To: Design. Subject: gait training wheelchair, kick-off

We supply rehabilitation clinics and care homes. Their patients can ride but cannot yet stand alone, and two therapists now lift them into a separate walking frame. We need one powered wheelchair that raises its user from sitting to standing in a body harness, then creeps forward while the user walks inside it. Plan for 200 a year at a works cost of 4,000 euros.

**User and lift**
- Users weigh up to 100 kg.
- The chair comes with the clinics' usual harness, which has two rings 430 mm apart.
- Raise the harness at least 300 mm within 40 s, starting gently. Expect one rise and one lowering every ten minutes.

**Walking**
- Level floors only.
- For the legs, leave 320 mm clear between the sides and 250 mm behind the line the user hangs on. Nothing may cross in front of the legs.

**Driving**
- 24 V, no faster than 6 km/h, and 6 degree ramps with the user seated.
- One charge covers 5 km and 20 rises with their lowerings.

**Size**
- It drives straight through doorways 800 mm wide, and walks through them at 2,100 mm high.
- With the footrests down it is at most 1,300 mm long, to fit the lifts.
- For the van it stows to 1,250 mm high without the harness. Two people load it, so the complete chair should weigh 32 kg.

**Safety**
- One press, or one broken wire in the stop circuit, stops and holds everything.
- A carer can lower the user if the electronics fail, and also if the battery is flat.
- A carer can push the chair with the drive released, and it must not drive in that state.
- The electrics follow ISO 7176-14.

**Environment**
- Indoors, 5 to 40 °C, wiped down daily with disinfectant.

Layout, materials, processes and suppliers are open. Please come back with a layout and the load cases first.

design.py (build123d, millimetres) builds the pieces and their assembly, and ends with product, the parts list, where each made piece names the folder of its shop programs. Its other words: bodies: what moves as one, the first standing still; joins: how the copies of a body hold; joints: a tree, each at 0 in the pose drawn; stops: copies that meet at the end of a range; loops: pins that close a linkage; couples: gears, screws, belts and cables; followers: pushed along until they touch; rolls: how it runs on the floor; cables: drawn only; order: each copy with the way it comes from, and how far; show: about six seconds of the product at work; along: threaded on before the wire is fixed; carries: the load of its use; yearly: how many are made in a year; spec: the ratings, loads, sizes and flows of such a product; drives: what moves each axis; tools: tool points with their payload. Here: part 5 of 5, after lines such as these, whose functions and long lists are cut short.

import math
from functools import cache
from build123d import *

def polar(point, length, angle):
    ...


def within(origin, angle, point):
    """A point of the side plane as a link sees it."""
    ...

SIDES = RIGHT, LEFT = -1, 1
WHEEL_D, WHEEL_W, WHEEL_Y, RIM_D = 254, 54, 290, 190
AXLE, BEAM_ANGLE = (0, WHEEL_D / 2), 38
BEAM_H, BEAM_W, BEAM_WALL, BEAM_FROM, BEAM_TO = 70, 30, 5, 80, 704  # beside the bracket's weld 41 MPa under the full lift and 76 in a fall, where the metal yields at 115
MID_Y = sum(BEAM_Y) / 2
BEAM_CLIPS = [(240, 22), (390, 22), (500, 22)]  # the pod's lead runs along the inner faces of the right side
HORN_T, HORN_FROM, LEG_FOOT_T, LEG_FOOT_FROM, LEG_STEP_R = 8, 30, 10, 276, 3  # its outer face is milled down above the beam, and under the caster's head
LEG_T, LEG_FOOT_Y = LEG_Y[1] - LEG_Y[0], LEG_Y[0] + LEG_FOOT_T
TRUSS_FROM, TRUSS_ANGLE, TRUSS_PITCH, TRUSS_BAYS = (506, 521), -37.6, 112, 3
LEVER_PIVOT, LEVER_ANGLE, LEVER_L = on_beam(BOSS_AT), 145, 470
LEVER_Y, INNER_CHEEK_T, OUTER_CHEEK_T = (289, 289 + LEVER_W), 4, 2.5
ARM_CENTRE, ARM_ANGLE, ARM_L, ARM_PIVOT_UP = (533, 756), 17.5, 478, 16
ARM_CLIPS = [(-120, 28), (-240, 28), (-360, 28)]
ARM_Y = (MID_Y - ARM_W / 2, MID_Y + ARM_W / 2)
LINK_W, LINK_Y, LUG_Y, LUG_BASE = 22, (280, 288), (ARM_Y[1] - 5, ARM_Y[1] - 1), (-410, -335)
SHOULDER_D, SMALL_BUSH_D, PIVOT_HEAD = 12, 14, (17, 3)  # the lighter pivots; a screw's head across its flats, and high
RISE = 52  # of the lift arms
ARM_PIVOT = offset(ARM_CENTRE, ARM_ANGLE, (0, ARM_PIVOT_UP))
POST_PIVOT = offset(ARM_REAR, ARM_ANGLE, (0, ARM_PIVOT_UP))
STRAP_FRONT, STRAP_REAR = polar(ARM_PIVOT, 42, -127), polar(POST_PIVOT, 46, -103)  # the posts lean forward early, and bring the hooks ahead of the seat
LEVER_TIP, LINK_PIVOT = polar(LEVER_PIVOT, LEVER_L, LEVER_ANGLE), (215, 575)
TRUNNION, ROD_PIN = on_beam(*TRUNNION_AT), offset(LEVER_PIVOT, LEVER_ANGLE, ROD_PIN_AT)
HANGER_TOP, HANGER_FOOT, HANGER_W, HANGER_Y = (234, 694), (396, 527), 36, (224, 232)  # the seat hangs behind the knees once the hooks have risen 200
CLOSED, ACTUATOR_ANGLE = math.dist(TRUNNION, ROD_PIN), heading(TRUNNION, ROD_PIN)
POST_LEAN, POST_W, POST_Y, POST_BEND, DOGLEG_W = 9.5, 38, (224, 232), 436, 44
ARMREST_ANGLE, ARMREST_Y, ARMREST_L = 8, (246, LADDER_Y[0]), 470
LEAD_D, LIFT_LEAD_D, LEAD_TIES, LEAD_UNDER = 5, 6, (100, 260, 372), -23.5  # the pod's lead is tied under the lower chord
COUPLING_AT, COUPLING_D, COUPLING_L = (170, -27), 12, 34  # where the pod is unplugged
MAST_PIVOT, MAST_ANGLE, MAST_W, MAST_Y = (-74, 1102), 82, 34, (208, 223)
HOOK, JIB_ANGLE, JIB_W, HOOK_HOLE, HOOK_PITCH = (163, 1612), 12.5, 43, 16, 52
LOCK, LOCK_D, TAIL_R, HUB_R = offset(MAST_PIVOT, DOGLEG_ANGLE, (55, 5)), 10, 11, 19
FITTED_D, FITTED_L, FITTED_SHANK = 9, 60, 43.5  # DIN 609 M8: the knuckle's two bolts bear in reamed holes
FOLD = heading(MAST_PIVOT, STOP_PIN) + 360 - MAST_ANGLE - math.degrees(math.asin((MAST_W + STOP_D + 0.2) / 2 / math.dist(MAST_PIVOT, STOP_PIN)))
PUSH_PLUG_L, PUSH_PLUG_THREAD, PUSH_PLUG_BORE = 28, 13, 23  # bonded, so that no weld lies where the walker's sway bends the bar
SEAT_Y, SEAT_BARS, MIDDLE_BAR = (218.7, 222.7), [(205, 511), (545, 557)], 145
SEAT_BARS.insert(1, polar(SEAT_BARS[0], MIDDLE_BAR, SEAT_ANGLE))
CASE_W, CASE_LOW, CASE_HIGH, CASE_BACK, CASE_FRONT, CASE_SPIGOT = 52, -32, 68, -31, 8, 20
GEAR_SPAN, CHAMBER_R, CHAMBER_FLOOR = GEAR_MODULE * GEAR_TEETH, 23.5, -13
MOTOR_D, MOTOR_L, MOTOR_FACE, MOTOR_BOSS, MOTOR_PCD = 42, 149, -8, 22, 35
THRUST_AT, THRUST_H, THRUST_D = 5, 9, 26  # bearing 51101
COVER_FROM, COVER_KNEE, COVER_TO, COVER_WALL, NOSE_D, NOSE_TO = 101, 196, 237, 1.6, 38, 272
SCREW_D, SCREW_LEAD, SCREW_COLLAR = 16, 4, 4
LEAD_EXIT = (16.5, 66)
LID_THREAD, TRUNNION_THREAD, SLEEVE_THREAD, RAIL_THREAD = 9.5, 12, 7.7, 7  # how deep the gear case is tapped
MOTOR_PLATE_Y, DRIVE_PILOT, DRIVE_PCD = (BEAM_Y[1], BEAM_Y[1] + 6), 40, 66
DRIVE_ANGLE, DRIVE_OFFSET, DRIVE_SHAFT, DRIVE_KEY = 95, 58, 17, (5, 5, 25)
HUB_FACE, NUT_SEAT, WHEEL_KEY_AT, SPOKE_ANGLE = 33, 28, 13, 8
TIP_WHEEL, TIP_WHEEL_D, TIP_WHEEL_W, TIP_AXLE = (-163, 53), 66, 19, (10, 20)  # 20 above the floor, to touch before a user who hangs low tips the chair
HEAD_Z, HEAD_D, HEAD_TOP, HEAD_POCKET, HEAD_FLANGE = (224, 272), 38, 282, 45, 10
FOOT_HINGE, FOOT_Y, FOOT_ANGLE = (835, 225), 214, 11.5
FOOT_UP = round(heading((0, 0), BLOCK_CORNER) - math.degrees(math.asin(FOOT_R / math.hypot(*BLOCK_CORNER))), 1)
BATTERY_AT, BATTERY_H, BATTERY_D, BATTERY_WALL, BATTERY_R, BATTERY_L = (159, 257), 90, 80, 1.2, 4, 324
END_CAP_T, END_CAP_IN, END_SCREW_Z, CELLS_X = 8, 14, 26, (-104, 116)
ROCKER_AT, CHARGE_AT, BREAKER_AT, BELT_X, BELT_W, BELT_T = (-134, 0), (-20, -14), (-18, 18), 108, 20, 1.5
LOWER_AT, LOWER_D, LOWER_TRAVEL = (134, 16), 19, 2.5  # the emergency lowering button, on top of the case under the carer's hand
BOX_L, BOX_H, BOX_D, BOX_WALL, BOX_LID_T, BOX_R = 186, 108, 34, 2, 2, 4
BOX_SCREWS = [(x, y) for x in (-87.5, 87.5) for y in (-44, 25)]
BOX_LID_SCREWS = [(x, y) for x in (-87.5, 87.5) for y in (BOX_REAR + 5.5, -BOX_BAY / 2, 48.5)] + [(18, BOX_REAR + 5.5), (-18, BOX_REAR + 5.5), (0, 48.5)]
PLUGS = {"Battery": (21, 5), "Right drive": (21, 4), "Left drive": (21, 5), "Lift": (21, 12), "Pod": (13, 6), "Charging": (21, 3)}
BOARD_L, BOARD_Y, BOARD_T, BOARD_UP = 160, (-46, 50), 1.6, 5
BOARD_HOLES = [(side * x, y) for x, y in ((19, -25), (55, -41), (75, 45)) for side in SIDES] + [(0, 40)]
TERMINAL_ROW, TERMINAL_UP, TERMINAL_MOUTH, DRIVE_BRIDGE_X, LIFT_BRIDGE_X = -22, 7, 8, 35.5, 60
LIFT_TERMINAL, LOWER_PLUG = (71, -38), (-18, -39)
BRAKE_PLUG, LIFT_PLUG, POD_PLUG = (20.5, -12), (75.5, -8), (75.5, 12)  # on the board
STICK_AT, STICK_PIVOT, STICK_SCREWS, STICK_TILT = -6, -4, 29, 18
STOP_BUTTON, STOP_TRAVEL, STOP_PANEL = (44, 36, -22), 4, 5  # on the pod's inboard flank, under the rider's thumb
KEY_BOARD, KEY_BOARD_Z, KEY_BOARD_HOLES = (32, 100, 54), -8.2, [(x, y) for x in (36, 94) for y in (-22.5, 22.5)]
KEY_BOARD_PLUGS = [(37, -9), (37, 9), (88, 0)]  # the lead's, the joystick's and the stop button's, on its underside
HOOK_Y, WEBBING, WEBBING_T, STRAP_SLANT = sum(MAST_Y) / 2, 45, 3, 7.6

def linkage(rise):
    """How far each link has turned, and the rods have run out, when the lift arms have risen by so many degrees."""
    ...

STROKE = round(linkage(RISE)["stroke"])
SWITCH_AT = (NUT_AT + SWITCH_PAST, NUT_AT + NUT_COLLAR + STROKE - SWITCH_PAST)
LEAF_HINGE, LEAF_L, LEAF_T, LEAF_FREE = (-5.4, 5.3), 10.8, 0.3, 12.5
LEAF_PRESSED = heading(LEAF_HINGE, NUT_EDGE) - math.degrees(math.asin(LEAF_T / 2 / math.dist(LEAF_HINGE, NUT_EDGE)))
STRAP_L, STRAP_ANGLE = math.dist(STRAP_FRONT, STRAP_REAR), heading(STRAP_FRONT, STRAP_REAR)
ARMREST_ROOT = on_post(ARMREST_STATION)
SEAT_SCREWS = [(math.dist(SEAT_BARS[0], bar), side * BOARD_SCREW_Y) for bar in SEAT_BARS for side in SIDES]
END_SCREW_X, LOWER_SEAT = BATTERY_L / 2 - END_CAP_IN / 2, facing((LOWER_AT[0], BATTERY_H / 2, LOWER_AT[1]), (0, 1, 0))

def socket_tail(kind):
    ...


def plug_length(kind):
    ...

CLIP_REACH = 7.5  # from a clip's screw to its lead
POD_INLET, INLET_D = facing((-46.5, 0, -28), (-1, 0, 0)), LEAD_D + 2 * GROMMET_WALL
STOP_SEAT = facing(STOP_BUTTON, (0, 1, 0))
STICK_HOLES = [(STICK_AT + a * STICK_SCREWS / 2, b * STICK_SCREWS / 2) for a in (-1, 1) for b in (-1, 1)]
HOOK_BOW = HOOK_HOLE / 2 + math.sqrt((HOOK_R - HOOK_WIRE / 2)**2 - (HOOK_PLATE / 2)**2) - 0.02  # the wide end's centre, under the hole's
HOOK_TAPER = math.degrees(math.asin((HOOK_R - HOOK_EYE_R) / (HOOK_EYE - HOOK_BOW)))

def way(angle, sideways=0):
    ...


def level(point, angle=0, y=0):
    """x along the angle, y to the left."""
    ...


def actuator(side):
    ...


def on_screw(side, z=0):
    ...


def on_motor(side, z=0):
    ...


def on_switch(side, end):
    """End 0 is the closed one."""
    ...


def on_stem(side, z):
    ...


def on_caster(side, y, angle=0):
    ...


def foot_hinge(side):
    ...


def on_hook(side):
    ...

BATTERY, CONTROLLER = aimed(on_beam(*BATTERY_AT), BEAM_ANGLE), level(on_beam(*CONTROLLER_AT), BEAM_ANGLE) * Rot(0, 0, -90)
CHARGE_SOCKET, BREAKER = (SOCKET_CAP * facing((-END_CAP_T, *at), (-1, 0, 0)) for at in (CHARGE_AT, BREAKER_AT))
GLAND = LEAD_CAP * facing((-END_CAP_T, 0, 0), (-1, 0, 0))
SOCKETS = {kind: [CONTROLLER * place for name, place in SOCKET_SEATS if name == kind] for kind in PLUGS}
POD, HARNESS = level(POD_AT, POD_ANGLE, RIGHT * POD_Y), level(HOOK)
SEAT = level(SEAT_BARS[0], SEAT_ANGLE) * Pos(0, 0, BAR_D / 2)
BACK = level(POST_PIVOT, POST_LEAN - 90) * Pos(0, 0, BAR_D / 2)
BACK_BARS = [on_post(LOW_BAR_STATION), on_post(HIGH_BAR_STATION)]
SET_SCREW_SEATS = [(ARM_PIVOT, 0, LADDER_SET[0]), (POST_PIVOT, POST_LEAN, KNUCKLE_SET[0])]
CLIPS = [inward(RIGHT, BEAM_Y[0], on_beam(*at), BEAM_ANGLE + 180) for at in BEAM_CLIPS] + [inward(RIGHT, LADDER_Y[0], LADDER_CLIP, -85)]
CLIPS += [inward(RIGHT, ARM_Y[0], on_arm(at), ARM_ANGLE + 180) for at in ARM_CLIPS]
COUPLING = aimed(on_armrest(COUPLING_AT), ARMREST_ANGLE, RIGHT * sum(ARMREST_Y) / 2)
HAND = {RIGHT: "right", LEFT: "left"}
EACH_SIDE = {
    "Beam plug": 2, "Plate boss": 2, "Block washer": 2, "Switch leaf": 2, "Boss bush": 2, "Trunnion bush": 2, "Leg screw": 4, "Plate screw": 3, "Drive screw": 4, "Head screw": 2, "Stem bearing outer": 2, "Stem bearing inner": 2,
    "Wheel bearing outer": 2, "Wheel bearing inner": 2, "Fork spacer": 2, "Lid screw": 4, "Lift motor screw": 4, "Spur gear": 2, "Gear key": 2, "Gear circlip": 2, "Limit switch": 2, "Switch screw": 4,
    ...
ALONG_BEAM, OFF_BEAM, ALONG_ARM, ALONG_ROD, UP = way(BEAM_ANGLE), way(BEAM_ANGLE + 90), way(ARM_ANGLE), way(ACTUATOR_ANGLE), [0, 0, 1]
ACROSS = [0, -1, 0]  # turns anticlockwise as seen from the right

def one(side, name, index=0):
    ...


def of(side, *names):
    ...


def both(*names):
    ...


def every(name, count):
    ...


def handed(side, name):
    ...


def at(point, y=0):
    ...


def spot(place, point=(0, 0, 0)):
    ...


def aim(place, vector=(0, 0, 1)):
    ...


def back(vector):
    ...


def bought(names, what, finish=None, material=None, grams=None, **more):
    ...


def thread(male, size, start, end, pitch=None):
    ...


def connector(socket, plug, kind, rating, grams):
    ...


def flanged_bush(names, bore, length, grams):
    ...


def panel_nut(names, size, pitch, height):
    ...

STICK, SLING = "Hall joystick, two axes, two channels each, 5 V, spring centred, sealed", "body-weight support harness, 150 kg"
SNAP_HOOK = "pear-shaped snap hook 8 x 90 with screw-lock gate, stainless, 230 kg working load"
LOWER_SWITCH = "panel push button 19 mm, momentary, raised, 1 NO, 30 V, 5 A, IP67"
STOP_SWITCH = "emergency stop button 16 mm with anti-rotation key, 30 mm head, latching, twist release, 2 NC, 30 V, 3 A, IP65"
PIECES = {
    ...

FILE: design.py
    **bought("Cell block", "lithium-ion battery 7s6p 18650, 25.2 V, 15.6 Ah, with protection board, thermistor and a second outlet fused at 5 A", "blue plastic", "lithium cells", 2000),
    **bought("Battery belt", "webbing strap 20 mm with cam buckle", "black fabric", "fabric", 25),
    **bought("Battery switch", "sealed rocker switch 21 x 15, snap-in, 30 V, 6 A, IP65", "dark grey plastic", "PA6", 4),
    **bought("Lowering switch", LOWER_SWITCH, "stainless steel", "stainless steel 304 and PA6", 21.6, threads=[thread(True, LOWER_D, (0, 0, 0), (0, 0, -16), 1)]),
    **bought("Lowering button", LOWER_SWITCH, "#c0281e aluminium", "stainless steel 304", 3.6),
    **bought("Lowering switch nut", "panel nut M19 x 1, 22 across flats", "nickel", "brass C360", 4.2, threads=[thread(False, LOWER_D, (0, 0, 0), (0, 0, 3), 1)]),
    **bought("Circuit breaker", "thermal circuit breaker 30 A, 32 V, push to reset", "light grey plastic", "PA6", 25, threads=[thread(True, 12, (0, 0, -2.5), (0, 0, 4), 1)]),
    **bought("Battery gland", "GLAND M16", "black plastic"),
    **bought("Charging socket", "panel socket SP21, 3 poles, 30 A, IP68", "nickel", "PA6 and brass", 12, threads=[thread(True, PLUGS["Charging"][0], (0, 0, 0), (0, 0, -7), 1)]),
    **connector("Controller socket", "Lead plug", "Battery", "30 A a contact, two contacts to each heavy core", (12, 20)),
    **connector("Right drive socket", "Right drive plug", "Right drive", "30 A", (12, 20)),
    **connector("Left drive socket", "Left drive plug", "Left drive", "30 A", (12, 20)),
    **connector("Lift socket", "Lift plug", "Lift", "5 A a contact, two contacts to each motor core", (12, 20)),
    **connector("Pod socket", "Pod plug", "Pod", "5 A", (4, 8)),
    **panel_nut("Socket nut, Charging socket nut", PLUGS["Battery"][0], 1, 4),
    **panel_nut("Pod socket nut", PLUGS["Pod"][0], 1, 4),
    **panel_nut("Stop button nut", 16, 1, 4),
    **bought("Stop button", STOP_SWITCH, "#e8c31a plastic", "PA6 and brass", 8, threads=[thread(True, 16, (0, 0, -2), (0, 0, -9.5), 1)]),
    **bought("Stop button head", STOP_SWITCH, "#c0281e plastic", "PA6", 5),
    **panel_nut("Breaker nut", 12, 1, 2.5),
    **panel_nut("Gland nut", 16, 1.5, 4.5),
    **bought("Heat pad", "thermal gap pad 24 x 20 x 5, 6 W/mK", "grey rubber", "silicone", 7),
    **bought("Controller seal", "self-adhesive closed-cell EPDM foam tape 3 x 2", "black rubber", "foam", 0.6),
    **bought("Board spacer", "aluminium round spacer M3 x 5, plain, outside 6", "aluminium", "aluminium", 0.3),
    **bought("Joystick base", STICK, "black plastic", "PA6-GF30", 35, threads=[thread(False, 3, (x - STICK_AT, y, 0), (x - STICK_AT, y, -8)) for x, y in STICK_HOLES]),
    **bought("Joystick", STICK, "black rubber", "PA6-GF30", 20),
    **bought("Harness", SLING, "#141416 fabric", "fabric", 950),
    **bought("Snap hook", SNAP_HOOK, "stainless steel", "stainless steel 316", 62),
    **bought("Hook gate", SNAP_HOOK, "stainless steel", "stainless steel 316", 18),
    **bought("Harness ring", SLING, "stainless steel", "stainless steel 316", 36),
    **bought("Buckle button", SLING, "#c0281e plastic", "acetal (POM)", 1.5),
    **bought("Chest clasp", SLING, "stainless steel", "stainless steel 316", 11),
    **bought("Strap slider", SLING, "stainless steel", "stainless steel 316", 16),
    **flanged_bush("Boss bush, Rod bush", 16, 17, 8.3),
    **flanged_bush("Trunnion bush, Lug bush, Seat bush", SHOULDER_D, 7, 3.35),
    **flanged_bush("Link bush, Post bush, Hanger bush", SHOULDER_D, 9, 3.96),
    **bought("Strap bush", "wrapped composite bush 8 x 10 x 10", "tin-plated steel", "mild steel strip with sintered bronze and PTFE lining", 2.1),
    **bought("Anti-tip axle", "socket shoulder screw ISO 7379, 10 x 20, M8, class 12.9", "blackened steel", "alloy steel 42CrMo4", 26.6, threads=[thread(True, 8, (0, 0, -TIP_AXLE[1]), (0, 0, -TIP_AXLE[1] - 13))]),
    **bought("Knuckle screw, Low bar screw", "fitted bolt DIN 609 M8 x 60, shank 9 k6, 8.8", "zinc steel", "bolt steel 23MnB4", 33.5, threads=[thread(True, 8, (0, 0, -FITTED_SHANK), (0, 0, -FITTED_L))]),
    **bought("Pin set screw", "ISO4026 M4x8"),
    **bought("Fold washer", "rubber washer 12.2 x 24 x 3, 70 Shore A", "black rubber", "rubber EPDM", 1.2),
    **bought("Stem circlip, Gear circlip", "shaft circlip DIN 471 12 x 1, groove 11.5 x 1.1", "blackened spring steel", "spring steel", 0.5, flexible=True),
    **bought("Pin circlip", "shaft circlip DIN 471 16 x 1, groove 15.2 x 1.1", "blackened spring steel", "spring steel", 0.76, flexible=True),
    **bought("Wheel key", "parallel key DIN6885 A 5 x 5 x 25, steel C45", "bright steel", "steel C45", 4.7),
    **bought("Gear key", "parallel key DIN6885 A 4 x 4 x 14, steel C45", "bright steel", "steel C45", 1.7),
    **bought("Stem bearing outer, Stem bearing inner, Screw bearing outer, Screw bearing inner", "BEARING 6001"),
    **bought("Wheel bearing outer, Wheel bearing inner", "BEARING 608"),
    **bought("Arm pin", "ISO2338 12x24"),
    **bought("Strap clip", "DIN6799 6"),
    **bought("Footplate pin", "ISO2338 8x80"),
    **bought("Strap tie", "ISO2338 6x18"),
    **bought("Stop pin", "hardened dowel pin 8 m6 x 18, steel, ISO 8734", "ground steel", "bearing steel 100Cr6", 7),
    **bought("Plate screw, Head screw, High bar screw, Seat bar screw", "ISO7380 M8x20"),
    **bought("Leg screw", "ISO7380 M8x35"),
    **bought("Armrest screw", "ISO7380 M8x45"),
    **bought("Caster axle", "ISO7380 M8x65"),
    **bought("Drive screw", "ISO7380 M6x16"),
    **bought("Cheek screw", "ISO7380 M6x35"),
    **bought("Tip screw", "ISO7380 M5x10"),
    **bought("Pod bar screw", "ISO7380 M6x20"),
    **bought("End screw", "ISO7380 M6x12"),
    **bought("Cap screw, Cover screw, Clip screw, Key clip screw", "TAPPING 2.9x6.5"),
    **bought("Sleeve screw", "ISO7380 M4x8"),
    **bought("Lid screw", "ISO7380 M4x10"),
    **bought("Joystick screw", "ISO7380 M3x8", "blackened steel"),
    **bought("Rail screw, Board screw", "ISO7380 M3x10"),
    **bought("Upper block screw", "ISO10642 M6x30"),
    **bought("Lower block screw", "ISO10642 M6x16"),
    **bought("Lift motor screw", "ISO10642 M4x12"),
    **bought("Switch screw", "TAPPING 2.2x9.5"),
    **bought("Key board screw", "TAPPING 2.2x6.5"),
    **bought("Battery screw, Pod lid screw, Controller cover screw", "TAPPING 2.9x9.5", "blackened steel"),
    **bought("Housing screw", "TAPPING 2.9x13"),
    **bought("Back board screw, Controller screw", "TAPPING 4.2x13"),
    **bought("Seat board screw", "TAPPING 4.2x16"),
    **bought("Pod foot screw", "TAPPING 4.2x25"),
    **bought("Axle nut, Post nut", "ISO7040 M8"),
    **bought("Anti-tip nut", "ISO4035 M8"),
    **bought("Wheel nut, Stem nut", "ISO7040 M12"),
    **bought("Cheek nut", "ISO4035 M6"),
    **bought("Block washer", "rubber washer 8.2 x 16 x 2, 60 Shore A", "black rubber", "rubber EPDM", 0.35),
    **bought("Wheel washer", "ISO7089 M12"),
}
PIVOT_THREADS = {  # the M8 holes that the pivot screws go into
    "Gear case": [((x * CASE_W / 2, 0, 0), (x * (CASE_W / 2 - TRUNNION_THREAD), 0, 0)) for x in SIDES],
    "Push bar plug": [((0, 0, 0), (0, 0, -PUSH_PLUG_THREAD))],
    **{f"{HAND[s].title()} truss leg": [[(*within(TRUSS_FROM, 0, HANGER_TOP), z) for z in faces]] for s, faces in ((RIGHT, (0, HORN_T)), (LEFT, (LEG_T, LEG_T - HORN_T)))},
    **{name: [((*point, 0), (*point, faces[1] - faces[0]))] for name, point, faces in (
        ("Lever tip", (0, 0), LEVER_Y), ("Back post", (0, 0), POST_Y),
        ("Lift link", (math.dist(LEVER_TIP, LINK_PIVOT), 0), LINK_Y), ("Seat hanger", (math.dist(HANGER_TOP, HANGER_FOOT), 0), HANGER_Y),
    )},
}
PIECES |= {name: {**PIECES[name], "threads": [thread(False, 8, *ends) for ends in holes]} for name, holes in PIVOT_THREADS.items()}
LEAD_CLIPS, TIES = [every(name, len(CLIPS)) for name in ("Lead clip", "Clip screw")], [*every("Lead tie", len(LEAD_TIES)), "Coupling tie-1"]
POD_PARTS = ["Pod bar-1", "Pod shell-1", "Pod grommet-1", "Pod lid-1", "Keymat-1", "Key board-1", "Joystick base-1"]
POD_PARTS += ["Pod lead stop-1", "Stop button-1", "Stop button nut-1", *every("Lead coupling", 2), *TIES]
POD_PARTS += every("Pod bar screw", 2) + every("Pod foot screw", 2) + every("Pod lid screw", 5) + every("Key board screw", 4) + every("Joystick screw", 4)


def side_bodies(s):
    def nth(index, *names):
        return [one(s, name, index) for name in names]

    bodies = {
        "wheel": of(s, "Drive shaft", "Wheel key", "Rear tyre", "Rear hub", "Wheel washer", "Wheel nut", "Hub cap"),
        "anti-tip": of(s, "Anti-tip wheel"),
        "swivel": of(s, "Caster stem", "Stem spacer", "Stem bearing inner", "Stem circlip", "Caster fork", "Stem nut", "Wheel bearing inner", "Wheel spacer", "Fork spacer", "Caster axle", "Axle nut"),
        "caster": of(s, "Caster tyre", "Caster hub", "Wheel bearing outer"),
        "footplate": [handed(s, "footplate")],
        "actuator": of(s, "Gear case", "Gear lid", "Key plug", "Lid screw", "Lift motor", "Lift motor screw", "Screw bearing outer", "Thrust housing washer", "Switch rail", "Rail screw",
                       "Limit switch", "Switch screw", "Actuator sleeve", "Rating plate", "Sleeve screw", "Sleeve grommet", "Sleeve lead stop", "Actuator cover", "Cover screw", "Rod guide", "Rod wiper", "Trunnion screw"),
        "screw": of(s, "Lead screw", "End washer", "End screw", "Screw bearing inner", "Thrust shaft washer") + nth(0, "Spur gear", "Gear key", "Gear circlip"),
        "ball cage": of(s, "Thrust balls"),
        "pinion": of(s, "Lift motor shaft") + nth(1, "Spur gear", "Gear key", "Gear circlip"),
        "lift": of(s, "Push rod", "Lead nut", "Safety nut", "Rod bush"),
        "lever": of(s, "Lever tube", "Lever tip", "Tip screw", "Outer cheek", "Inner cheek", "Cheek spacer", "Cheek screw", "Cheek nut", "Lever pin", "Rod pin", "Rod spacer", "Pin circlip", "Tip pivot screw"),
        "link": of(s, "Lift link", "Link bush", "Link spacer", "Lug pivot screw"),
        "arm": of(s, "Lift arm", "Arm lug", "Lug bush", "Arm bush", "Right arm cap", "Left arm cap", "Cap screw") + [copy for copies in LEAD_CLIPS for copy in copies[-len(ARM_CLIPS):] if s == RIGHT],
        "straps": of(s, "Strap", "Strap pin", "Strap clip", "Strap tie"),
        "hanger": of(s, "Seat hanger", "Hanger bush") + nth(1, "Seat pivot screw"),
        "lock": of(s, "Lock pin"),
        "low leaf": nth(0, "Switch leaf"),
        "high leaf": nth(1, "Switch leaf"),
    }
    return {f"{HAND[s]} {name}": copies for name, copies in bodies.items()}

BODIES = {
    "frame": ["Cross tube-1"],
    **side_bodies(RIGHT),
    **side_bodies(LEFT),
    "posts": both("Knuckle", "Back post", "Post spacer", "Armrest", "Armrest pad", "Knuckle screw", "Low bar screw", "Armrest screw", "Post nut")
    + both("High bar screw", "Back bar", "Back bar plug", "Post bush", "Stop pin")
    + [one(s, name, index) for s in SIDES for name, index in (("Arm pin", 1), ("Pin set screw", 1), ("Strap bush", 1), ("Seat pivot screw", 0))] + ["Back board-1", "Back pad-1"] + every("Back board screw", 4) + POD_PARTS,
    "seat": both("Seat plate", "Seat bush", "Seat bar plug", "Seat bar screw") + ["Seat board-1", "Seat cushion-1", "Seat cover-1", "Seat band-1"]
    + every("Seat bar", len(SEAT_BARS)) + every("Seat board screw", len(SEAT_SCREWS)),
    "overhead arms": both("Overhead arm", "Push bar plug", "Fold screw", "Fold washer") + ["Push bar-1", "Push grip-1"],
    "harness": both("Snap hook", "Hook gate", "Harness ring", "Strap slider") + ["Harness-1", "Buckle button-1", "Chest clasp-1"],
    "joystick": ["Joystick-1"],
    "stop button": ["Stop button head-1"],
    "lowering button": ["Lowering button-1"],
}


def side_joins(s):
    def pairs(how, *listed):
        return [[one(s, *a) if isinstance(a, tuple) else one(s, a), one(s, *b) if isinstance(b, tuple) else one(s, b), how] for a, b in listed]

    def each(name, into, how):
        return [[copy, into if into[-1].isdigit() else one(s, into), how] for copy in of(s, name)]

    return [
        # TIG fillets
        *each("Base beam", "Cross tube-1", "weld"), *each("Carrier cheek", "Battery tray-1", "weld"), *each("Controller ear", "Battery tray-1", "weld"),
        *each("Tube plug", "Cross tube-1", "weld"), *each("Plate boss", "Base beam", "weld"), *each("Beam cap", "Base beam", "weld"),
        *pairs("weld", ("Pivot boss", "Base beam"), ("Bracket foot", "Base beam"), ("Bracket cheek", "Bracket foot"), ("Carrier cheek", "Bracket foot"), ("Arm lug", "Lift arm")),
        *[[one(s, f"{bar} bar plug", i), f"{bar} bar-{i + 1}", "weld"] for bar in ("Back", "Seat") for i in range(EACH_SIDE[f"{bar} bar plug"])],
        # A wrapped bush is drawn at its fitted size; it is sold some hundredths larger than its H7 seat
        *each("Boss bush", "Pivot boss", "press"), *each("Seat bush", "Seat plate", "press"), *each("Wheel bearing outer", "Caster hub", "press"),
        *each("Stem bearing outer", handed(s, "caster head"), "press"), *each("Reflector", handed(s, "caster head"), "glue"),
        *each("Stem bearing inner", "Caster stem", "press"), *[[tie, strap, "press"] for tie in of(s, "Strap tie") for strap in of(s, "Strap")],
        *pairs("press", (("Trunnion bush", 0), "Carrier cheek"), (("Trunnion bush", 1), "Bracket cheek")),
        *pairs("press", (("Strap bush", 0), "Ladder"), (("Strap bush", 1), "Knuckle")),
        *pairs("press", ("Footplate pin", "Hinge block")),
        *each("Stem cap", handed(s, "caster head"), "press"), *each("Hub cap", "Rear hub", "press"),  # push-in caps hold by their ribs
        *pairs("press", ("Rod bush", "Push rod"), ("Link bush", "Lift link"), ("Lug bush", "Arm lug"), ("Post bush", "Back post"), ("Stop pin", "Back post"), ("Hanger bush", "Seat hanger")),
        *pairs("press", ("Screw bearing outer", "Gear case"), ("Lever pin", "Inner cheek"), ("Rod pin", "Inner cheek")),
        *pairs("glue", ("Armrest pad", "Armrest"), ("Rod wiper", "Actuator cover"), ("Rating plate", "Actuator sleeve"), ("Packer", "Ladder")), *each("Beam plug", "Base beam", "glue"), *each("Arm bush", "Lift arm", "glue"),
        *each("Push bar plug", "Push bar-1", "glue"),  # structural epoxy
        *pairs("snap", (("Pin circlip", 0), "Lever pin"), (("Pin circlip", 1), "Rod pin"), *[(("Strap clip", i), ("Strap pin", i)) for i in (0, 1)]),
        *pairs("linked", ("Harness ring", "Snap hook")),
        *each("Battery belt", "Battery case-1", "tie"), *each("Battery belt", "Battery tray-1", "tie"),  # drawn tight by its cam buckle and opened by hand
    ]


JOINS = side_joins(RIGHT) + side_joins(LEFT) + [
    ["Back pad-1", "Back board-1", "glue"], ["Seat cushion-1", "Seat board-1", "glue"], ["Seat band-1", "Seat board-1", "glue"], ["Seat cover-1", "Seat band-1", "sew"],
    ["Push grip-1", "Push bar-1", "glue"],
    ["Cell block-1", "Battery case-1", "glue"],  # bedded in beads of silicone, which a wire cuts
    ["Battery socket cap-1", "Battery case-1", "glue"], ["Battery lead cap-1", "Battery case-1", "glue"], ["Controller housing-1", "Controller base-1", "glue"],  # sealed by a bead of silicone
    ["Battery switch-1", "Battery case-1", "snap"], ["Controller seal-1", "Controller cover-1", "glue"], *[[pad, "Controller base-1", "glue"] for pad in both("Heat pad")],
    *[[tie, "Armrest-1", "tie"] for tie in TIES], ["Coupling tie-1", "Lead coupling-2", "tie"], ["Key clip-1", "Hand key-1", "clamp"],
]

PATH = [linkage(RISE * step / 52) for step in range(53)]


def swing(link, carrier=None):
    """The range of a link that follows the lift, against the link that carries it."""
    angles = [pose[link] - pose.get(carrier, 0) for pose in PATH]
    return [round(min(angles), 1), round(max(angles), 1)]


def hinge(name, on, point, axis=ACROSS, **more):
    return {"name": name, "type": "hinge", "on": on, "moves": name, "at": point, "axis": axis, **more}


def side_joints(s):
    h = HAND[s]
    return [
        hinge(f"{h} wheel", "frame", at(AXLE, s * WHEEL_Y), [0, 1, 0]),
        hinge(f"{h} anti-tip", "frame", at(TIP_WHEEL, s * (MOTOR_PLATE_Y[0] - TIP_WHEEL_W / 2))),
        hinge(f"{h} swivel", "frame", spot(on_stem(s, HEAD_Z[1])), UP),
        hinge(f"{h} caster", f"{h} swivel", spot(on_caster(s, 0)), [0, 1, 0]),
        hinge(f"{h} footplate", "frame", spot(foot_hinge(s)), aim(foot_hinge(s), (-s, 0, 0)), range=[0, FOOT_UP], holds_by=[one(s, "Block washer"), handed(s, "footplate")]),
        hinge(f"{h} actuator", "frame", at(TRUNNION, s * MID_Y), range=swing("actuator")),
        {"name": f"{h} lift", "type": "slide", "on": f"{h} actuator", "moves": f"{h} lift", "at": spot(on_screw(s, COVER_TO)), "axis": ALONG_ROD, "range": [0, STROKE]},
        hinge(f"{h} screw", f"{h} actuator", spot(on_screw(s)), ALONG_ROD),
        hinge(f"{h} ball cage", f"{h} actuator", spot(on_screw(s, THRUST_AT)), ALONG_ROD),  # it rolls along at half the screw's speed
        hinge(f"{h} pinion", f"{h} actuator", spot(on_motor(s)), ALONG_ROD),
        hinge(f"{h} low leaf", f"{h} actuator", spot(on_switch(s, 0), (*LEAF_HINGE, 0)), aim(on_switch(s, 0)), range=[0, round(LEAF_FREE - LEAF_PRESSED, 1)]),
        hinge(f"{h} high leaf", f"{h} actuator", spot(on_switch(s, 1), (*LEAF_HINGE, 0)), aim(on_switch(s, 1)), range=[round(LEAF_PRESSED - LEAF_FREE - 1), 0]),
        hinge(f"{h} lever", "frame", at(LEVER_PIVOT, s * MID_Y), range=swing("lever")),
        hinge(f"{h} link", f"{h} lever", at(LEVER_TIP, s * sum(LINK_Y) / 2), range=swing("link", "lever")),
        hinge(f"{h} arm", "frame", at(ARM_PIVOT, s * sum(ARM_Y) / 2), range=swing("arm")),
        hinge(f"{h} straps", "frame", at(STRAP_FRONT, s * sum(ARM_Y) / 2), range=swing("straps")),
        hinge(f"{h} hanger", "frame", at(HANGER_TOP, s * sum(HANGER_Y) / 2), range=swing("hanger")),
    ]


UNLOCKED = 29
JOINTS = side_joints(RIGHT) + side_joints(LEFT) + [
    hinge("posts", "right arm", at(POST_PIVOT, RIGHT * sum(ARM_Y) / 2), range=swing("posts", "arm")),
    hinge("seat", "posts", at(POST_PIVOT, RIGHT * sum(SEAT_Y) / 2), range=swing("seat", "posts")),
    *[{"name": f"{HAND[s]} lock", "type": "slide", "on": "posts", "moves": f"{HAND[s]} lock", "at": at(LOCK, s * POST_Y[0]), "axis": [0, s, 0],
       "range": [0, UNLOCKED], "comes_out": True} for s in SIDES],
    # To fold the arms the harness is unhooked first, not swung aside
    hinge("overhead arms", "posts", at(MAST_PIVOT, RIGHT * sum(POST_Y) / 2), range=[0, round(FOLD, 1)],
          after={"right lock": UNLOCKED, "left lock": UNLOCKED, "harness": 75}, holds_by=["Lock pin-1", "Overhead arm-1"]),
    hinge("harness", "overhead arms", at(HOOK, RIGHT * HOOK_Y), slack=True),
    {"name": "joystick", "type": "ball", "on": "posts", "moves": "joystick", "at": spot(POD, (STICK_AT, 0, STICK_PIVOT)), "axis": aim(POD),
     "range": {"tilt": [-STICK_TILT, STICK_TILT], "lean": [-STICK_TILT, STICK_TILT]}, "holds_by": ["Joystick base-1", "Joystick-1"]},  # its own spring centres it
    {"name": "stop button", "type": "slide", "on": "posts", "moves": "stop button", "at": spot(POD * STOP_SEAT), "axis": back(aim(POD * STOP_SEAT)),
     "range": [0, STOP_TRAVEL], "holds_by": ["Stop button-1", "Stop button head-1"]},
    {"name": "lowering button", "type": "slide", "on": "frame", "moves": "lowering button", "at": spot(BATTERY * LOWER_SEAT), "axis": back(OFF_BEAM),
     "range": [0, LOWER_TRAVEL], "holds_by": ["Lowering switch-1", "Lowering button-1"]},  # its own spring returns it
]
LOOPS = [
    {"between": [first, second], "at": at(point, s * y), "axis": ACROSS}
    for s in SIDES
    for first, second, point, y in (
        (f"{HAND[s]} lift", f"{HAND[s]} lever", ROD_PIN, MID_Y),
        (f"{HAND[s]} link", f"{HAND[s]} arm", LINK_PIVOT, sum(LUG_Y) / 2),
        (f"{HAND[s]} straps", "posts", STRAP_REAR, sum(ARM_Y) / 2),
        (f"{HAND[s]} hanger", "seat", HANGER_FOOT, sum(SEAT_Y) / 2),
    )
] + [{"between": ["left arm", "posts"], "at": at(POST_PIVOT, LEFT * sum(ARM_Y) / 2), "axis": ACROSS}]
COUPLES = [couple for s in SIDES for couple in (
    {"follows": f"{HAND[s]} screw", "drive": f"{HAND[s]} lift", "ratio": -360 / SCREW_LEAD, "between": of(s, "Lead screw", "Lead nut"), "unit": True},
    {"follows": f"{HAND[s]} pinion", "drive": f"{HAND[s]} screw", "ratio": -1, "between": of(s, "Spur gear")[::-1]},
)]
# 8 N m on a 4 mm lead at an efficiency of 0.36 give 4.5 kN; 85 rpm give 5.7 mm/s. Shaken, the loaded screw turns back with 1 N m at most, which the motor's brake holds
DRIVES = [drive for s in SIDES for drive in (
    {"joint": f"{HAND[s]} wheel", "by": of(s, "Drive gearbox", "Drive shaft"), "rated": 19, "peak": 38, "speed": 750, "brake": True},
    {"joint": f"{HAND[s]} lift", "by": of(s, "Lift motor", "Lift motor shaft"), "rated": 4500, "peak": 6000, "speed": 5.7, "brake": True},
)]


def put(copies, start, travel=20):
    return {"put": [copies] if isinstance(copies, str) else copies, "from": start, "travel": travel}


def first(*copies):
    return {"put": list(copies)}


def group(name, steps, start, travel):
    return [{"group": name, "steps": steps}, put(f"@{name}", start, travel)]


def weld_steps():
    steps = [first("Cross tube-1")]
    for s in SIDES:
        steps += [put(of(s, "Tube plug"), [0, s, 0]), put(of(s, "Base beam"), [0, s, 0], 35), put(of(s, "Pivot boss", "Plate boss"), [0, s, 0], 45), put(of(s, "Beam cap"), back(ALONG_BEAM))]
        steps += [put(of(s, "Bracket foot"), OFF_BEAM), put(of(s, "Bracket cheek", "Carrier cheek"), OFF_BEAM)]
    return steps + [put("Battery tray-1", OFF_BEAM), put(both("Controller ear"), back(OFF_BEAM))]


def base_steps(s):
    h, out, inside = HAND[s], [0, s, 0], [0, -s, 0]
    return [
        put(one(s, "Boss bush", 0), inside), put(one(s, "Boss bush", 1), out), put(one(s, "Trunnion bush", 0), out, 10), put(one(s, "Trunnion bush", 1), inside, 10),
        *group(f"{h} ladder", [first(one(s, "Ladder")), put(one(s, "Strap bush", 0), out), put(of(s, "Packer"), inside)], ALONG_BEAM, 110),
        put(handed(s, "truss leg"), inside), put(of(s, "Leg screw"), inside, 40), put(of(s, "Beam plug"), ALONG_BEAM),
        put(of(s, "Motor plate"), out), put(of(s, "Plate screw"), out, 25),
        put(of(s, "Drive gearbox", "Drive motor", "Brake lever", "Drive shaft"), inside, 60), put(of(s, "Drive screw"), out), put(of(s, "Wheel key"), way(SPOKE_ANGLE), 8),
        put(of(s, "Rear tyre", "Rear hub"), out, 60), put(of(s, "Wheel washer"), out), put(of(s, "Wheel nut"), out), put(of(s, "Hub cap"), out),
        put(of(s, "Anti-tip wheel"), inside), put(of(s, "Anti-tip axle"), inside, 40), put(of(s, "Anti-tip nut"), out),
    ]


def caster_steps(s):
    h, out, inside, down = HAND[s], [0, s, 0], [0, -s, 0], back(UP)

    def bearing(name, index):
        return [one(s, f"{name} bearing outer", index), one(s, f"{name} bearing inner", index)]

    wheel = [first(*of(s, "Caster tyre", "Caster hub")), put(bearing("Wheel", 0), inside), put(of(s, "Wheel spacer"), out, 35), put(bearing("Wheel", 1), out)]
    fork = [
        first(one(s, "Caster fork")), put(of(s, "Caster stem"), UP), put(of(s, "Stem nut"), down), *group(f"{h} caster wheel", wheel, down, 150),
        put(of(s, "Fork spacer"), down, 130), put(of(s, "Caster axle"), out, 70), put(of(s, "Axle nut"), inside),
    ]
    head = [
        first(handed(s, "caster head")), put(bearing("Stem", 0), down), put(of(s, "Stem spacer"), UP, 55), put(bearing("Stem", 1), UP), *group(f"{h} fork", fork, down, 70),
        put(of(s, "Stem circlip"), UP), put(of(s, "Stem cap"), UP), put(of(s, "Reflector"), [1, s, 0]),
    ]
    return [
        *group(f"{h} caster", head, out, 30), put(of(s, "Head screw"), inside, 30),
        put(of(s, "Hinge block"), inside), put(of(s, "Upper block screw", "Lower block screw"), inside, 80),
        put(handed(s, "footplate"), way(FOOT_ANGLE + 90), 60), put(of(s, "Block washer"), way(FOOT_ANGLE + 90)), put(of(s, "Footplate pin"), way(FOOT_ANGLE), 150),
    ]


def actuator_steps(s):
    h, ahead, behind, above = HAND[s], ALONG_ROD, back(ALONG_ROD), way(ACTUATOR_ANGLE + 90)
    screw = [
        first(*of(s, "Lead screw", "Lead nut", "Safety nut")), put(of(s, "End washer"), ahead), put(of(s, "End screw"), ahead),
        put(of(s, "Thrust housing washer", "Thrust balls", "Thrust shaft washer"), behind, 50),
    ]
    rail = [first(one(s, "Switch rail")), *[put([one(s, "Limit switch", i), one(s, "Switch leaf", i)], [0, 1, 0], 8) for i in (0, 1)], put(of(s, "Switch screw"), [0, 1, 0], 12)]
    sleeve = [first(one(s, "Actuator sleeve")), put(of(s, "Rating plate"), [0, s, 0], 8), put(of(s, "Sleeve grommet"), back(above), 8), {"put": of(s, "Sleeve lead stop"), "in_place": "tied"}]
    cover = [first(one(s, "Actuator cover")), put(of(s, "Rod guide"), ahead, 25), put(of(s, "Rod wiper"), ahead, 8)]
    steps = [
        first(one(s, "Gear case")), put(of(s, "Screw bearing outer", "Screw bearing inner"), behind, 30), *group(f"{h} screw", screw, ahead, 55),
        put(of(s, "Lift motor", "Lift motor shaft"), ahead, 55), put(of(s, "Lift motor screw"), behind, 35),
        *[{"put": [one(s, "Gear key", i)], "path": [[4 * v for v in aim(place, (1, 0, 0))], [25 * v for v in behind]]} for i, place in enumerate((on_screw(s), on_motor(s)))],
        put(one(s, "Spur gear", 0), behind), put(one(s, "Spur gear", 1), behind), put(of(s, "Gear circlip"), behind), put(of(s, "Gear lid"), behind), put(of(s, "Lid screw"), behind),
        put(of(s, "Key plug"), behind, 8), put(of(s, "Push rod"), ahead, 180), *group(f"{h} switches", rail, back(above), 20), put(of(s, "Rail screw"), ahead, 12),
        *group(f"{h} sleeve", sleeve, ahead, 320), put(of(s, "Sleeve screw")[:2], back(above)), put(of(s, "Sleeve screw")[2:], above),
        *group(f"{h} cover", cover, ahead, 230), put(of(s, "Cover screw")[:2], back(above)), put(of(s, "Cover screw")[2:], above), put(of(s, "Rod bush"), [0, s, 0]),
    ]
    return [*group(f"{h} actuator", steps, OFF_BEAM, 60), put(one(s, "Trunnion screw", 0), [0, -s, 0]), put(one(s, "Trunnion screw", 1), [0, s, 0])]


def arm_steps(s):
    h, out, inside, rearward = HAND[s], [0, s, 0], [0, -s, 0], back(ALONG_ARM)
    bushes = [{"put": [one(s, "Arm bush", i)], "path": [[3 * v for v in (inside if i % 2 else out)], [50 * v for v in (ALONG_ARM if i < 2 else rearward)]]} for i in range(4)]
    arm = [first(one(s, "Lift arm")), put(of(s, "Arm lug"), way(ARM_ANGLE - 90)), *bushes, put(of(s, "Lug bush"), out)]
    straps = [first(one(s, "Strap", 0)), put(of(s, "Strap tie"), out, 10), put(one(s, "Strap", 1), out, 10)]
    return [
        *group(f"{h} straps", straps, way(STRAP_ANGLE), 50), put(one(s, "Strap pin", 0), out, 25), put(one(s, "Strap clip", 0), rearward, 12),
        *group(f"{h} arm", arm, rearward, 580), put(one(s, "Arm pin", 0), out, 30),
        *group(f"{h} knuckle", [first(one(s, "Knuckle")), put(one(s, "Strap bush", 1), out)], rearward, 80), put([one(s, "Arm pin", 1), one(s, "Strap pin", 1)], out, 30),
        put(one(s, "Strap clip", 1), rearward, 30), *[put(one(s, "Pin set screw", i), way(lean + angle), 30) for i, (_, lean, angle) in enumerate(SET_SCREW_SEATS)],
        put(of(s, "Right arm cap"), [0, RIGHT, 0]), put(of(s, "Left arm cap"), [0, LEFT, 0]), put(of(s, "Cap screw")[::2], inside, 8), put(of(s, "Cap screw")[1::2], out, 8),
    ]


def lever_steps(s):
    h, out, inside = HAND[s], [0, s, 0], [0, -s, 0]
    link = [first(one(s, "Lift link")), put(of(s, "Link bush"), out)]
    lever = [
        first(one(s, "Lever tube")), put(of(s, "Lever tip"), way(LEVER_ANGLE), 30), put(of(s, "Tip screw"), way(LEVER_ANGLE + 90)), put(of(s, "Lever pin", "Rod pin"), out, 80),
        put(of(s, "Inner cheek"), inside, 55), put(of(s, "Cheek spacer"), out, 30), put(of(s, "Outer cheek"), out), put(of(s, "Cheek screw"), out, 40), put(of(s, "Cheek nut"), inside),
        put(of(s, "Rod spacer"), inside, 40), *group(f"{h} link", link, inside, 20), put(of(s, "Tip pivot screw"), inside, 25),
    ]
    return [
        *group(f"{h} lever", lever, out, 55), put(of(s, "Pin circlip"), inside, 5), put(of(s, "Link spacer"), way(ARM_ANGLE - 90), 25),
        {"put": of(s, "Lug pivot screw"), "path": [[0, -20.5 * s, 0], [0, 0, -40]]},
    ]


def bar_steps(bar, plugs):
    return [first(bar), *[put(plug, [0, s, 0], 30) for s, plug in zip(SIDES, plugs)]]


def chair_steps():
    seat, posts = [], []
    for i in range(len(SEAT_BARS)):
        seat += group(f"seat bar {i + 1}", bar_steps(f"Seat bar-{i + 1}", [one(s, "Seat bar plug", i) for s in SIDES]), UP, 40)
    for i in range(len(BACK_BARS)):
        posts += group(f"back bar {i + 1}", bar_steps(f"Back bar-{i + 1}", [one(s, "Back bar plug", i) for s in SIDES]), [-1, 0, 0], 40)
    seat = [first("Seat board-1"), *[{**step, "from": back(aim(SEAT))} if "from" in step else step for step in seat], put(every("Seat board screw", len(SEAT_SCREWS)), aim(SEAT))]
    seat += [put("Seat cushion-1", aim(SEAT)), *group("seat cover", [first("Seat band-1"), put("Seat cover-1", aim(SEAT))], aim(SEAT), 60)]
    posts = [first("Back board-1"), *posts, put(every("Back board screw", 4), aim(BACK)), put("Back pad-1", aim(BACK))]
    steps, rests = [], []
    for s in SIDES:
        h, out, inside = HAND[s], [0, s, 0], [0, -s, 0]
        seat += [*group(f"{h} seat plate", [first(one(s, "Seat plate")), put(of(s, "Seat bush"), out)], out, 20), put(of(s, "Seat bar screw"), out, 25)]
        post = [first(one(s, "Back post")), put(of(s, "Post bush", "Stop pin"), inside)]
        posts += [*group(f"{h} post", post, out, 20), put(of(s, "High bar screw"), out, 25)]
        rests += [
            *group(f"{h} armrest", [first(one(s, "Armrest")), put(of(s, "Armrest pad"), way(ARMREST_ANGLE + 90), 40)], UP, 140), put(of(s, "Post spacer"), [-1, 0, 0], 30),
            put(of(s, "Knuckle screw", "Low bar screw", "Armrest screw"), out, 65), put(of(s, "Post nut"), inside, 20),
        ]
        steps += [*group(f"{h} hanger", [first(one(s, "Seat hanger")), put(of(s, "Hanger bush"), out)], way(50), 60), put(of(s, "Hanger screw"), inside, 25)]
    push = [*bar_steps("Push bar-1", both("Push bar plug")), put("Push grip-1", [0, 1, 0], 440)]
    return [
        *group("back", posts, UP, 200), *rests, *group("seat", seat, [1, 0, 0.2], 500), *steps, *[put(of(s, "Seat pivot screw"), [0, -s, 0], 17) for s in SIDES],
        put(both("Overhead arm"), UP, 60), *group("push bar", push, [-1, 0, 0], 40), *[put(of(s, name), [0, s, 0], 42) for s in SIDES for name in ("Fold washer", "Fold screw", "Lock pin")],
    ]


def harness_steps():
    """The hooks go on with their gates open, and the gates are shut last."""
    up = aim(on_hook(RIGHT))
    return [
        *[{**put(of(s, "Snap hook"), back(up), 60), "turn": {"at": spot(on_hook(s), (0, 0, -HOOK_BOW)), "axis": aim(on_hook(s), (1, 0, 0)), "angle": 130}} for s in SIDES],
        {"put": both("Harness ring", "Strap slider") + ["Harness-1", "Buckle button-1", "Chest clasp-1"], "path": [[20 * v for v in up], [0, 25, 0], [60, 0, 0]]}, put(both("Hook gate"), aim(on_hook(RIGHT) * Rot(-HOOK_TAPER, 0, 0), (0, 1, 0))),
    ]


def electric_steps():
    front, rear, right, left = ALONG_BEAM, back(ALONG_BEAM), [0, RIGHT, 0], [0, LEFT, 0]
    rear_row = ["Controller socket-1", "Right drive socket-1", "Left drive socket-1", *both("Lift socket")]
    controller = [
        first("Controller base-1"), put(both("Heat pad") + every("Board spacer", len(BOARD_HOLES)), OFF_BEAM), put("Power board-1", OFF_BEAM), put(every("Board screw", len(BOARD_HOLES)), OFF_BEAM),
        *group("controller housing", [first("Controller housing-1"), put("Pod socket-1", right), put("Pod socket nut-1", left, 10)], OFF_BEAM, 40),
        put(every("Housing screw", len(BOX_SCREWS)), back(OFF_BEAM)),
        put(rear_row, rear), {"put": every("Socket nut", len(rear_row)), "path": [[16 * v for v in front], [40 * v for v in OFF_BEAM]]},
        *group("controller cover", [first("Controller cover-1"), put("Controller seal-1", back(OFF_BEAM))], OFF_BEAM, 20), put(every("Controller cover screw", len(BOX_LID_SCREWS)), OFF_BEAM),
    ]
    socket_cap = [first("Battery socket cap-1"), put("Charging socket-1", right), put("Charging socket nut-1", left), put("Circuit breaker-1", left), put("Breaker nut-1", right)]
    lead_cap = [first("Battery lead cap-1"), put("Battery gland-1", left), put("Gland nut-1", right)]
    battery = [
        first("Battery case-1"), put("Cell block-1", left, 270), put("Battery switch-1", front), put(["Lowering switch-1", "Lowering button-1"], OFF_BEAM, 40),
        {"put": ["Lowering switch nut-1"], "path": [[-40 * v for v in OFF_BEAM], [0, LEFT * 45, 0]]}, *group("socket cap", socket_cap, right, 35), *group("lead cap", lead_cap, left, 20),
        put([copy for s in SIDES for copy in of(s, "Battery screw")[:2]], back(OFF_BEAM)), put([copy for s in SIDES for copy in of(s, "Battery screw")[2:]], OFF_BEAM),
    ]
    return [
        *group("controller", controller, back(OFF_BEAM), 45), *[put(of(s, "Controller screw"), [0, s, 0]) for s in SIDES],
        put(["Lead plug-1", "Right drive plug-1", "Left drive plug-1", *both("Lift plug")], rear, 15), put("Pod plug-1", right, 15),
        put(LEAD_CLIPS[0], left), put(LEAD_CLIPS[1], left), put("Key clip-1", right), put("Key clip screw-1", right),
        {"put": ["Hand key-1"], "path": [[75 * v for v in front], [0, RIGHT * 80, 0], [0, 0, -200]]},
        *group("battery", battery, OFF_BEAM, 30), {"put": both("Battery belt"), "in_place": "tied"},
    ]


def pod_steps():
    above, below = aim(POD), back(aim(POD))
    lid = [
        first("Pod lid-1"), put("Keymat-1", below), put("Key board-1", below), put(every("Key board screw", 4), below),
        put(["Joystick base-1", "Joystick-1"], below, 60), put(every("Joystick screw", 4), above),
    ]
    pod = [
        first("Pod shell-1"), put("Pod grommet-1", aim(POD * POD_INLET), 8), {"put": ["Pod lead stop-1"], "in_place": "tied"},
        put(["Stop button-1", "Stop button head-1"], aim(POD * STOP_SEAT), 30), {"put": ["Stop button nut-1"], "path": [[0, RIGHT * 25, 0], [40 * v for v in above]]},
        *group("pod lid", lid, above, 35), put(every("Pod lid screw", 5), above),
        put("Pod bar-1", way(ARMREST_ANGLE - 90)), put(every("Pod foot screw", 2), way(ARMREST_ANGLE - 90), 30),
    ]
    return [
        *group("pod", pod, way(ARMREST_ANGLE), 80), put(every("Pod bar screw", 2), [0, RIGHT, 0], 25),
        *[put(copy, way(ARMREST_ANGLE - 90)) for copy in every("Lead coupling", 2)], {"put": TIES, "in_place": "tied"},
    ]


# The lead nuts, and every machine screw without a lock nut, go in with medium threadlocker
ORDER = [*weld_steps(), *[step for steps in (base_steps, caster_steps, actuator_steps, arm_steps) for s in SIDES for step in steps(s)]]
ORDER += [*electric_steps(), *chair_steps(), *lever_steps(RIGHT), *lever_steps(LEFT), *pod_steps(), *harness_steps()]


def on_frame(point, vector):
    """A cable's point and direction, each along the beam, off it and to the left."""
    return through("frame", level(AXLE, BEAM_ANGLE), (point[0], point[2], point[1]), (vector[0], vector[2], vector[1]))


def through(body, place, point, vector):
    return [body, spot(place, point), aim(place, vector)]


def cable(diameter, *points, finish="black rubber"):
    return {"d": diameter, "finish": finish, "through": list(points)}


def from_plug(kind, index=0, sense=1):
    return through("frame", SOCKETS[kind][index], (0, 0, plug_length(kind)), (0, 0, sense))


def controller_leads():
    """From each socket's tail: the heavy cores go straight into a screw terminal, the thin ones in a loop to a plug."""
    top = BOARD_UP + BOARD_T

    def tail(kind, index=0, up=0):
        return through("frame", SOCKETS[kind][index], (0, up, -socket_tail(kind)), (0, 0, -1))

    def terminal(x, y=TERMINAL_ROW):
        return through("frame", CONTROLLER, (x, y - TERMINAL_MOUTH, top + TERMINAL_UP), (0, 1, 0))

    def looped(start, x, y):
        return cable(2, start, through("frame", CONTROLLER, (x, y - 10, BOX_D - 5), (0, 1, 0)), through("frame", CONTROLLER, (x, y, top + 6), (0, 0, -1)))

    leads = [cable(4, tail("Battery"), terminal(0)), cable(2, tail("Pod"), through("frame", CONTROLLER, (POD_PLUG[0] + 4, POD_PLUG[1], top + 16), (-1, 0, 0)), through("frame", CONTROLLER, (*POD_PLUG, top + 6), (0, 0, -1)))]
    leads += [looped(tail("Battery", up=5), *LOWER_PLUG)]
    for index, s in enumerate(SIDES):
        drive = f"{HAND[s].title()} drive"
        leads += [cable(4, tail(drive), terminal(-s * DRIVE_BRIDGE_X)), cable(3, tail("Lift", index), terminal(-s * LIFT_TERMINAL[0], LIFT_TERMINAL[1]))]
        leads += [looped(tail(drive, up=5), -s * BRAKE_PLUG[0], BRAKE_PLUG[1]), looped(tail("Lift", index, 4), -s * LIFT_PLUG[0], LIFT_PLUG[1])]
    return leads


def side_cables(s):
    def inside(point, vector):
        return through(f"{HAND[s]} actuator", actuator(s), point, vector)

    inlet, (low, high), encoder = s * MID_Y + LEAD_EXIT[0], SWITCH_AT, MOTOR_FACE + MOTOR_L
    motor = polar((0, 0), DRIVE_OFFSET, DRIVE_ANGLE - BEAM_ANGLE)
    return [
        cable(7, from_plug(f"{HAND[s].title()} drive"), on_frame((-10, 158, s * 62), (0, -1, s * 0.9)), on_frame((10, 132, s * 140), (0.3, -0.2, s)), on_frame((motor[0], motor[1] + 42, s * 195), (0, -1, 0))),
        cable(
            LIFT_LEAD_D, from_plug("Lift", s == LEFT), on_frame((-10, 186, s * 103), (0, -0.15, s)), on_frame((24, 174, s * 134), (1, -0.3, s * 0.1)), on_frame((182, 92, inlet - s * 80), (1, -0.3, s * 0.6)),
            on_frame((216, 80, inlet - s * 30), (0, 0, s)), inside((LEAD_EXIT[0], CASE_LOW - 4, LEAD_EXIT[1]), (0, 1, 0)), inside((LEAD_EXIT[0], CASE_LOW + 6, LEAD_EXIT[1]), (0, 1, 0)),
            inside((19.8, -6, 82), (0, 0.5, 1)), inside((19, 14, encoder + 10), (0, 0.2, 1)), inside((12, 34, encoder + 32), (-0.4, 1, 0)), inside((4, 54, encoder), (0, 0, -1)),
        ),
        cable(2, inside((0.6, -25.5, low), (1, 0, 0)), inside((8, -25.5, low + 10), (0, 0, 1)), inside((8, -25.5, high - 10), (0, 0, 1)), inside((0.6, -25.5, high), (-1, 0, 0))),
        cable(2, inside((0.6, -25.5, high + 5), (1, 0, 0)), inside((20, -8, high), (0, 1, -0.3)), inside((-4, 28, 184), (-0.3, 0.5, -1)), inside((-8, GEAR_SPAN, encoder), (0, 0, -1))),
    ]


def pod_leads():
    """The long one lies in clips on the inner faces, and bends round each lift arm pin, where its length hardly changes."""
    floor, lift_arm, post = level((0, 0)), level(ARM_CENTRE, ARM_ANGLE), level(POST_PIVOT, POST_LEAN)
    rest, beside, beam_top = level(ARMREST_ROOT, ARMREST_ANGLE, -sum(ARMREST_Y) / 2), RIGHT * (POST_Y[1] + ARMREST_Y[0]) / 2, BEAM_H / 2 + LEAD_D / 2 + 1

    def clipped(body, clips, sense):
        return [through(body, clip, (0, CLIP_REACH, LEAD_D / 2 + 1), (sense, 0, 0)) for clip in clips]

    def tied(*places):
        return [through("posts", rest, (x, 0, LEAD_UNDER), (1, 0, 0)) for x in places]

    return [
        cable(
            LEAD_D, from_plug("Pod"), on_frame((172, 150, -165), (0.1, -1, -0.4)), on_frame((200, 44, -200), (0.6, -1, -1)), *clipped("frame", CLIPS[:len(BEAM_CLIPS)], -1),
            on_frame((545, beam_top + 2, -246), (1, 0.15, -0.15)), on_frame((590, beam_top, -253), (1, 0, 0)), on_frame((700, beam_top, -253), (1, 0, 0)),
            *clipped("frame", [CLIPS[len(BEAM_CLIPS)]], -1), through("frame", floor, (ARM_PIVOT[0] + 9, beside, ARM_PIVOT[1] - 55), (0, 0, 1)),
            through("right arm", lift_arm, (-8, beside, ARM_PIVOT_UP + 12), (-1, 0, 0.6)), *clipped("right arm", CLIPS[-len(ARM_CLIPS):], 1),
            through("right arm", lift_arm, (24 - ARM_L, beside, ARM_PIVOT_UP - 26), (-1, 0, 0.3)), through("posts", post, (-6, beside, 22), (0.5, 0, 1)),
            through("posts", post, (19, beside, 62), (0.4, 0, 1)), through("posts", post, (40, beside, 116), (1, 0, 0.8)), *tied(LEAD_TIES[0]), through("posts", COUPLING, (0, 0, -COUPLING_L), (0, 0, 1)),
        ),
        cable(
            LEAD_D, through("posts", COUPLING, (0, 0, COUPLING_L), (0, 0, 1)), *tied(*LEAD_TIES[1:], 480),
            through("posts", rest, (515, 2, -12), (1, 0, 0.8)), through("posts", POD * POD_INLET, (0, 0, 3), (0, 0, -1)), through("posts", POD * POD_INLET, (0, 0, -7), (0, 0, -1)),
            through("posts", POD, (14, 0, -30.5), (1, 0, 0)), through("posts", POD, (*KEY_BOARD_PLUGS[0], KEY_BOARD_Z), (0, 0, 1)),
        ),
        cable(3, through("posts", POD, (STICK_AT + 18, 10, -21), (1, 0, 0)), through("posts", POD, (*KEY_BOARD_PLUGS[1], KEY_BOARD_Z), (0, 0, 1))),
        cable(3, through("posts", POD * STOP_SEAT, (0, 0, -19.5), (0, 0, -1)), through("posts", POD, (*KEY_BOARD_PLUGS[2], KEY_BOARD_Z), (0, 0, 1))),
    ]

# Rails and leads
#   25.2 V (29.4 V full), 30 A, 56 A for seconds: cell block, its protection board and the breaker, through the battery lead (2 x 4 and 1 x 0.75 mm2) to the power board.
#     Each heavy core has two 30 A contacts in the plug. The rocker switches the protection board. The lifts don't run while the chair drives.
#   Stop loop, 25.2 V, 1.5 A: from a 3 A fuse through the pod's lead and the latching stop button, and back. It feeds the main relay's coil, all four brakes,
#     the 12 V gate supply and the precharge, so a pressed button or a broken core shuts the bridges, drops the brakes and opens the relay, whatever the controller says.
#   25.2 V switched, 30 A: behind the main relay, which closes once the capacitors are precharged; the controller reads it, and finds a welded contact. It feeds the bridges alone.
#   Emergency lowering, 25.2 V, 3 A: from the protection board's 5 A outlet, ahead of the breaker, through the red button on the battery and the lead's thin core.
#     While it is held, two relays take both lift motors off their bridges and run them down together with their brakes lifted, each until its low switch opens.
#     It needs no controller, stop loop or main relay. Under 23 V the controller bars driving and raising, which keeps a tenth of the charge for it.
#   5 V, 0.5 A: step-down converter on the power board, for both microcontrollers, the joystick and the encoders.
#   Each drive motor (13 A, 26 A peak): two complementary half bridges, which drive and brake; a shunt amplifier, and a comparator on 12 V that cuts at 28 A.
#     Its brake (24 V, 0.4 A): a low-side switch. One four-core lead, 2 x 2.5 and 2 x 0.5 mm2.
#     Freewheel interlock (ISO 7176-14): the release lever's switch opens the brake's circuit, and a comparator then shuts all four bridges, whatever the controller says.
#   Each lift motor (5 A, 7 A peak): the same bridge behind an 8 A fuse, cut at 7 A; its brake (24 V, 0.15 A); its encoder. One lead, 2 x 1 and 8 x 0.14 mm2; each motor core has two 5 A contacts.
#     Each normally closed limit switch has its own core, and bars its own direction at the bridge. The low one homes its side; the encoders keep the two sides level.
#   Joystick (two channels an axis), six keys, horn and gauge: key board; its six-core lead carries 5 V, an RS-485 pair and the stop loop.
#   Charging socket: 29.4 V, 2 A, to the protection board, which cuts the output while the charger bridges the third contact.
CABLES = [
    cable(
        9, through("frame", BATTERY, (CELLS_X[1], 0, 0), (1, 0, 0)), through("frame", GLAND, (0, 0, 25), (0, 0, 1)), on_frame((124, 257, 230), (-1, 0, 0)), on_frame((89, 257, 195), (0, 0, -1)),
        on_frame((34, 254, 85), (-0.8, -0.1, -1)), on_frame((-16, 222, 22), (0, -1, -0.7)), from_plug("Battery", sense=-1),
    ),
    *side_cables(RIGHT),
    *side_cables(LEFT),
    *pod_leads(),
    *controller_leads(),
    cable(4, through("frame", CHARGE_SOCKET, (0, 0, -16), (0, 0, -1)), through("frame", BATTERY, (CELLS_X[0], *CHARGE_AT), (1, 0, 0))),
    *[cable(4, *[through("frame", BATTERY, (x, BREAKER_AT[0], BREAKER_AT[1] + z), (1, 0, 0)) for x in (-136, CELLS_X[0])], finish="red rubber") for z in (-4, 4)],
    *[cable(2, through("frame", BATTERY, (ROCKER_AT[0] + x, 0, BATTERY_D / 2 - 17), (0, 0, -1)),
            through("frame", BATTERY, (CELLS_X[0], 0, 8 + x), (1, 0, 0)), finish="red rubber") for x in (-3.5, 3.5)],
    cable(2, through("frame", BATTERY * LOWER_SEAT, (-4.75, 0, -37), (0, 0, -1)), through("frame", BATTERY, (CELLS_X[1], -6, LOWER_AT[1]), (-1, 0, 0)), finish="red rubber"),
    cable(2, through("frame", BATTERY * LOWER_SEAT, (4.75, 0, -37), (0, 0, -1)), through("frame", GLAND, (0, 0, -8), (0, 0, 1)), finish="red rubber"),
]

product = {
    "name": "Gait training wheelchair",
    "yearly": 200,
    "pieces": PIECES,
    "bodies": BODIES,
    "joins": JOINS,
    "joints": JOINTS,
    "loops": LOOPS,
    "couples": COUPLES,
    "followers": [{"joint": f"{HAND[s]} {end} leaf", "between": [one(s, "Switch leaf", i), one(s, "Lead nut")], "toward": 1} for s in SIDES for i, end in enumerate(("low", "high"))],
    "drives": DRIVES,
    "stops": [
        *[{"joint": f"{HAND[s]} footplate", "at": end, "between": [handed(s, "footplate"), one(s, "Hinge block")]} for s in SIDES for end in (0, FOOT_UP)],
        *[{"joint": "overhead arms", "at": end, "between": ["Overhead arm-1", "Stop pin-1"]} for end in (0, round(FOLD, 1))],
        *[{"joint": f"{HAND[s]} lift", "at": end, "between": of(s, *pair)} for s in SIDES for end, pair in ((0, ("Safety nut", "Lead screw")), (STROKE, ("Lead nut", "End washer")))],
    ],
    "rolls": {"along": [1, 0, 0], "wheels": [[f"{HAND[s]} {joint}", one(s, tyre)] for s in SIDES for joint, tyre in (("wheel", "Rear tyre"), ("caster", "Caster tyre"))]},
    "tools": [{"on": one(s, "Overhead arm"), "at": at(HOOK, s * HOOK_Y), "payload_kg": 50} for s in SIDES],
    "carries": [{"on": ["Seat cover-1"], "newtons": 1000}, {"on": both("Snap hook"), "newtons": 1000}],
    "cables": CABLES,
    "order": ORDER,
    "show": [
        {"move": {"joystick.tilt": STICK_TILT, "roll": 400}, "seconds": 1.5},
        {"move": {"joystick.tilt": 0, "right footplate": FOOT_UP, "left footplate": FOOT_UP}, "seconds": 1},
        {"move": {"right lift": STROKE, "left lift": STROKE}, "seconds": 3},
        {"move": {"joystick.tilt": STICK_TILT / 2, "roll": 900}, "seconds": 1.5},
    ],
    "spec": {"grams": 32000, "volts": 24},
}
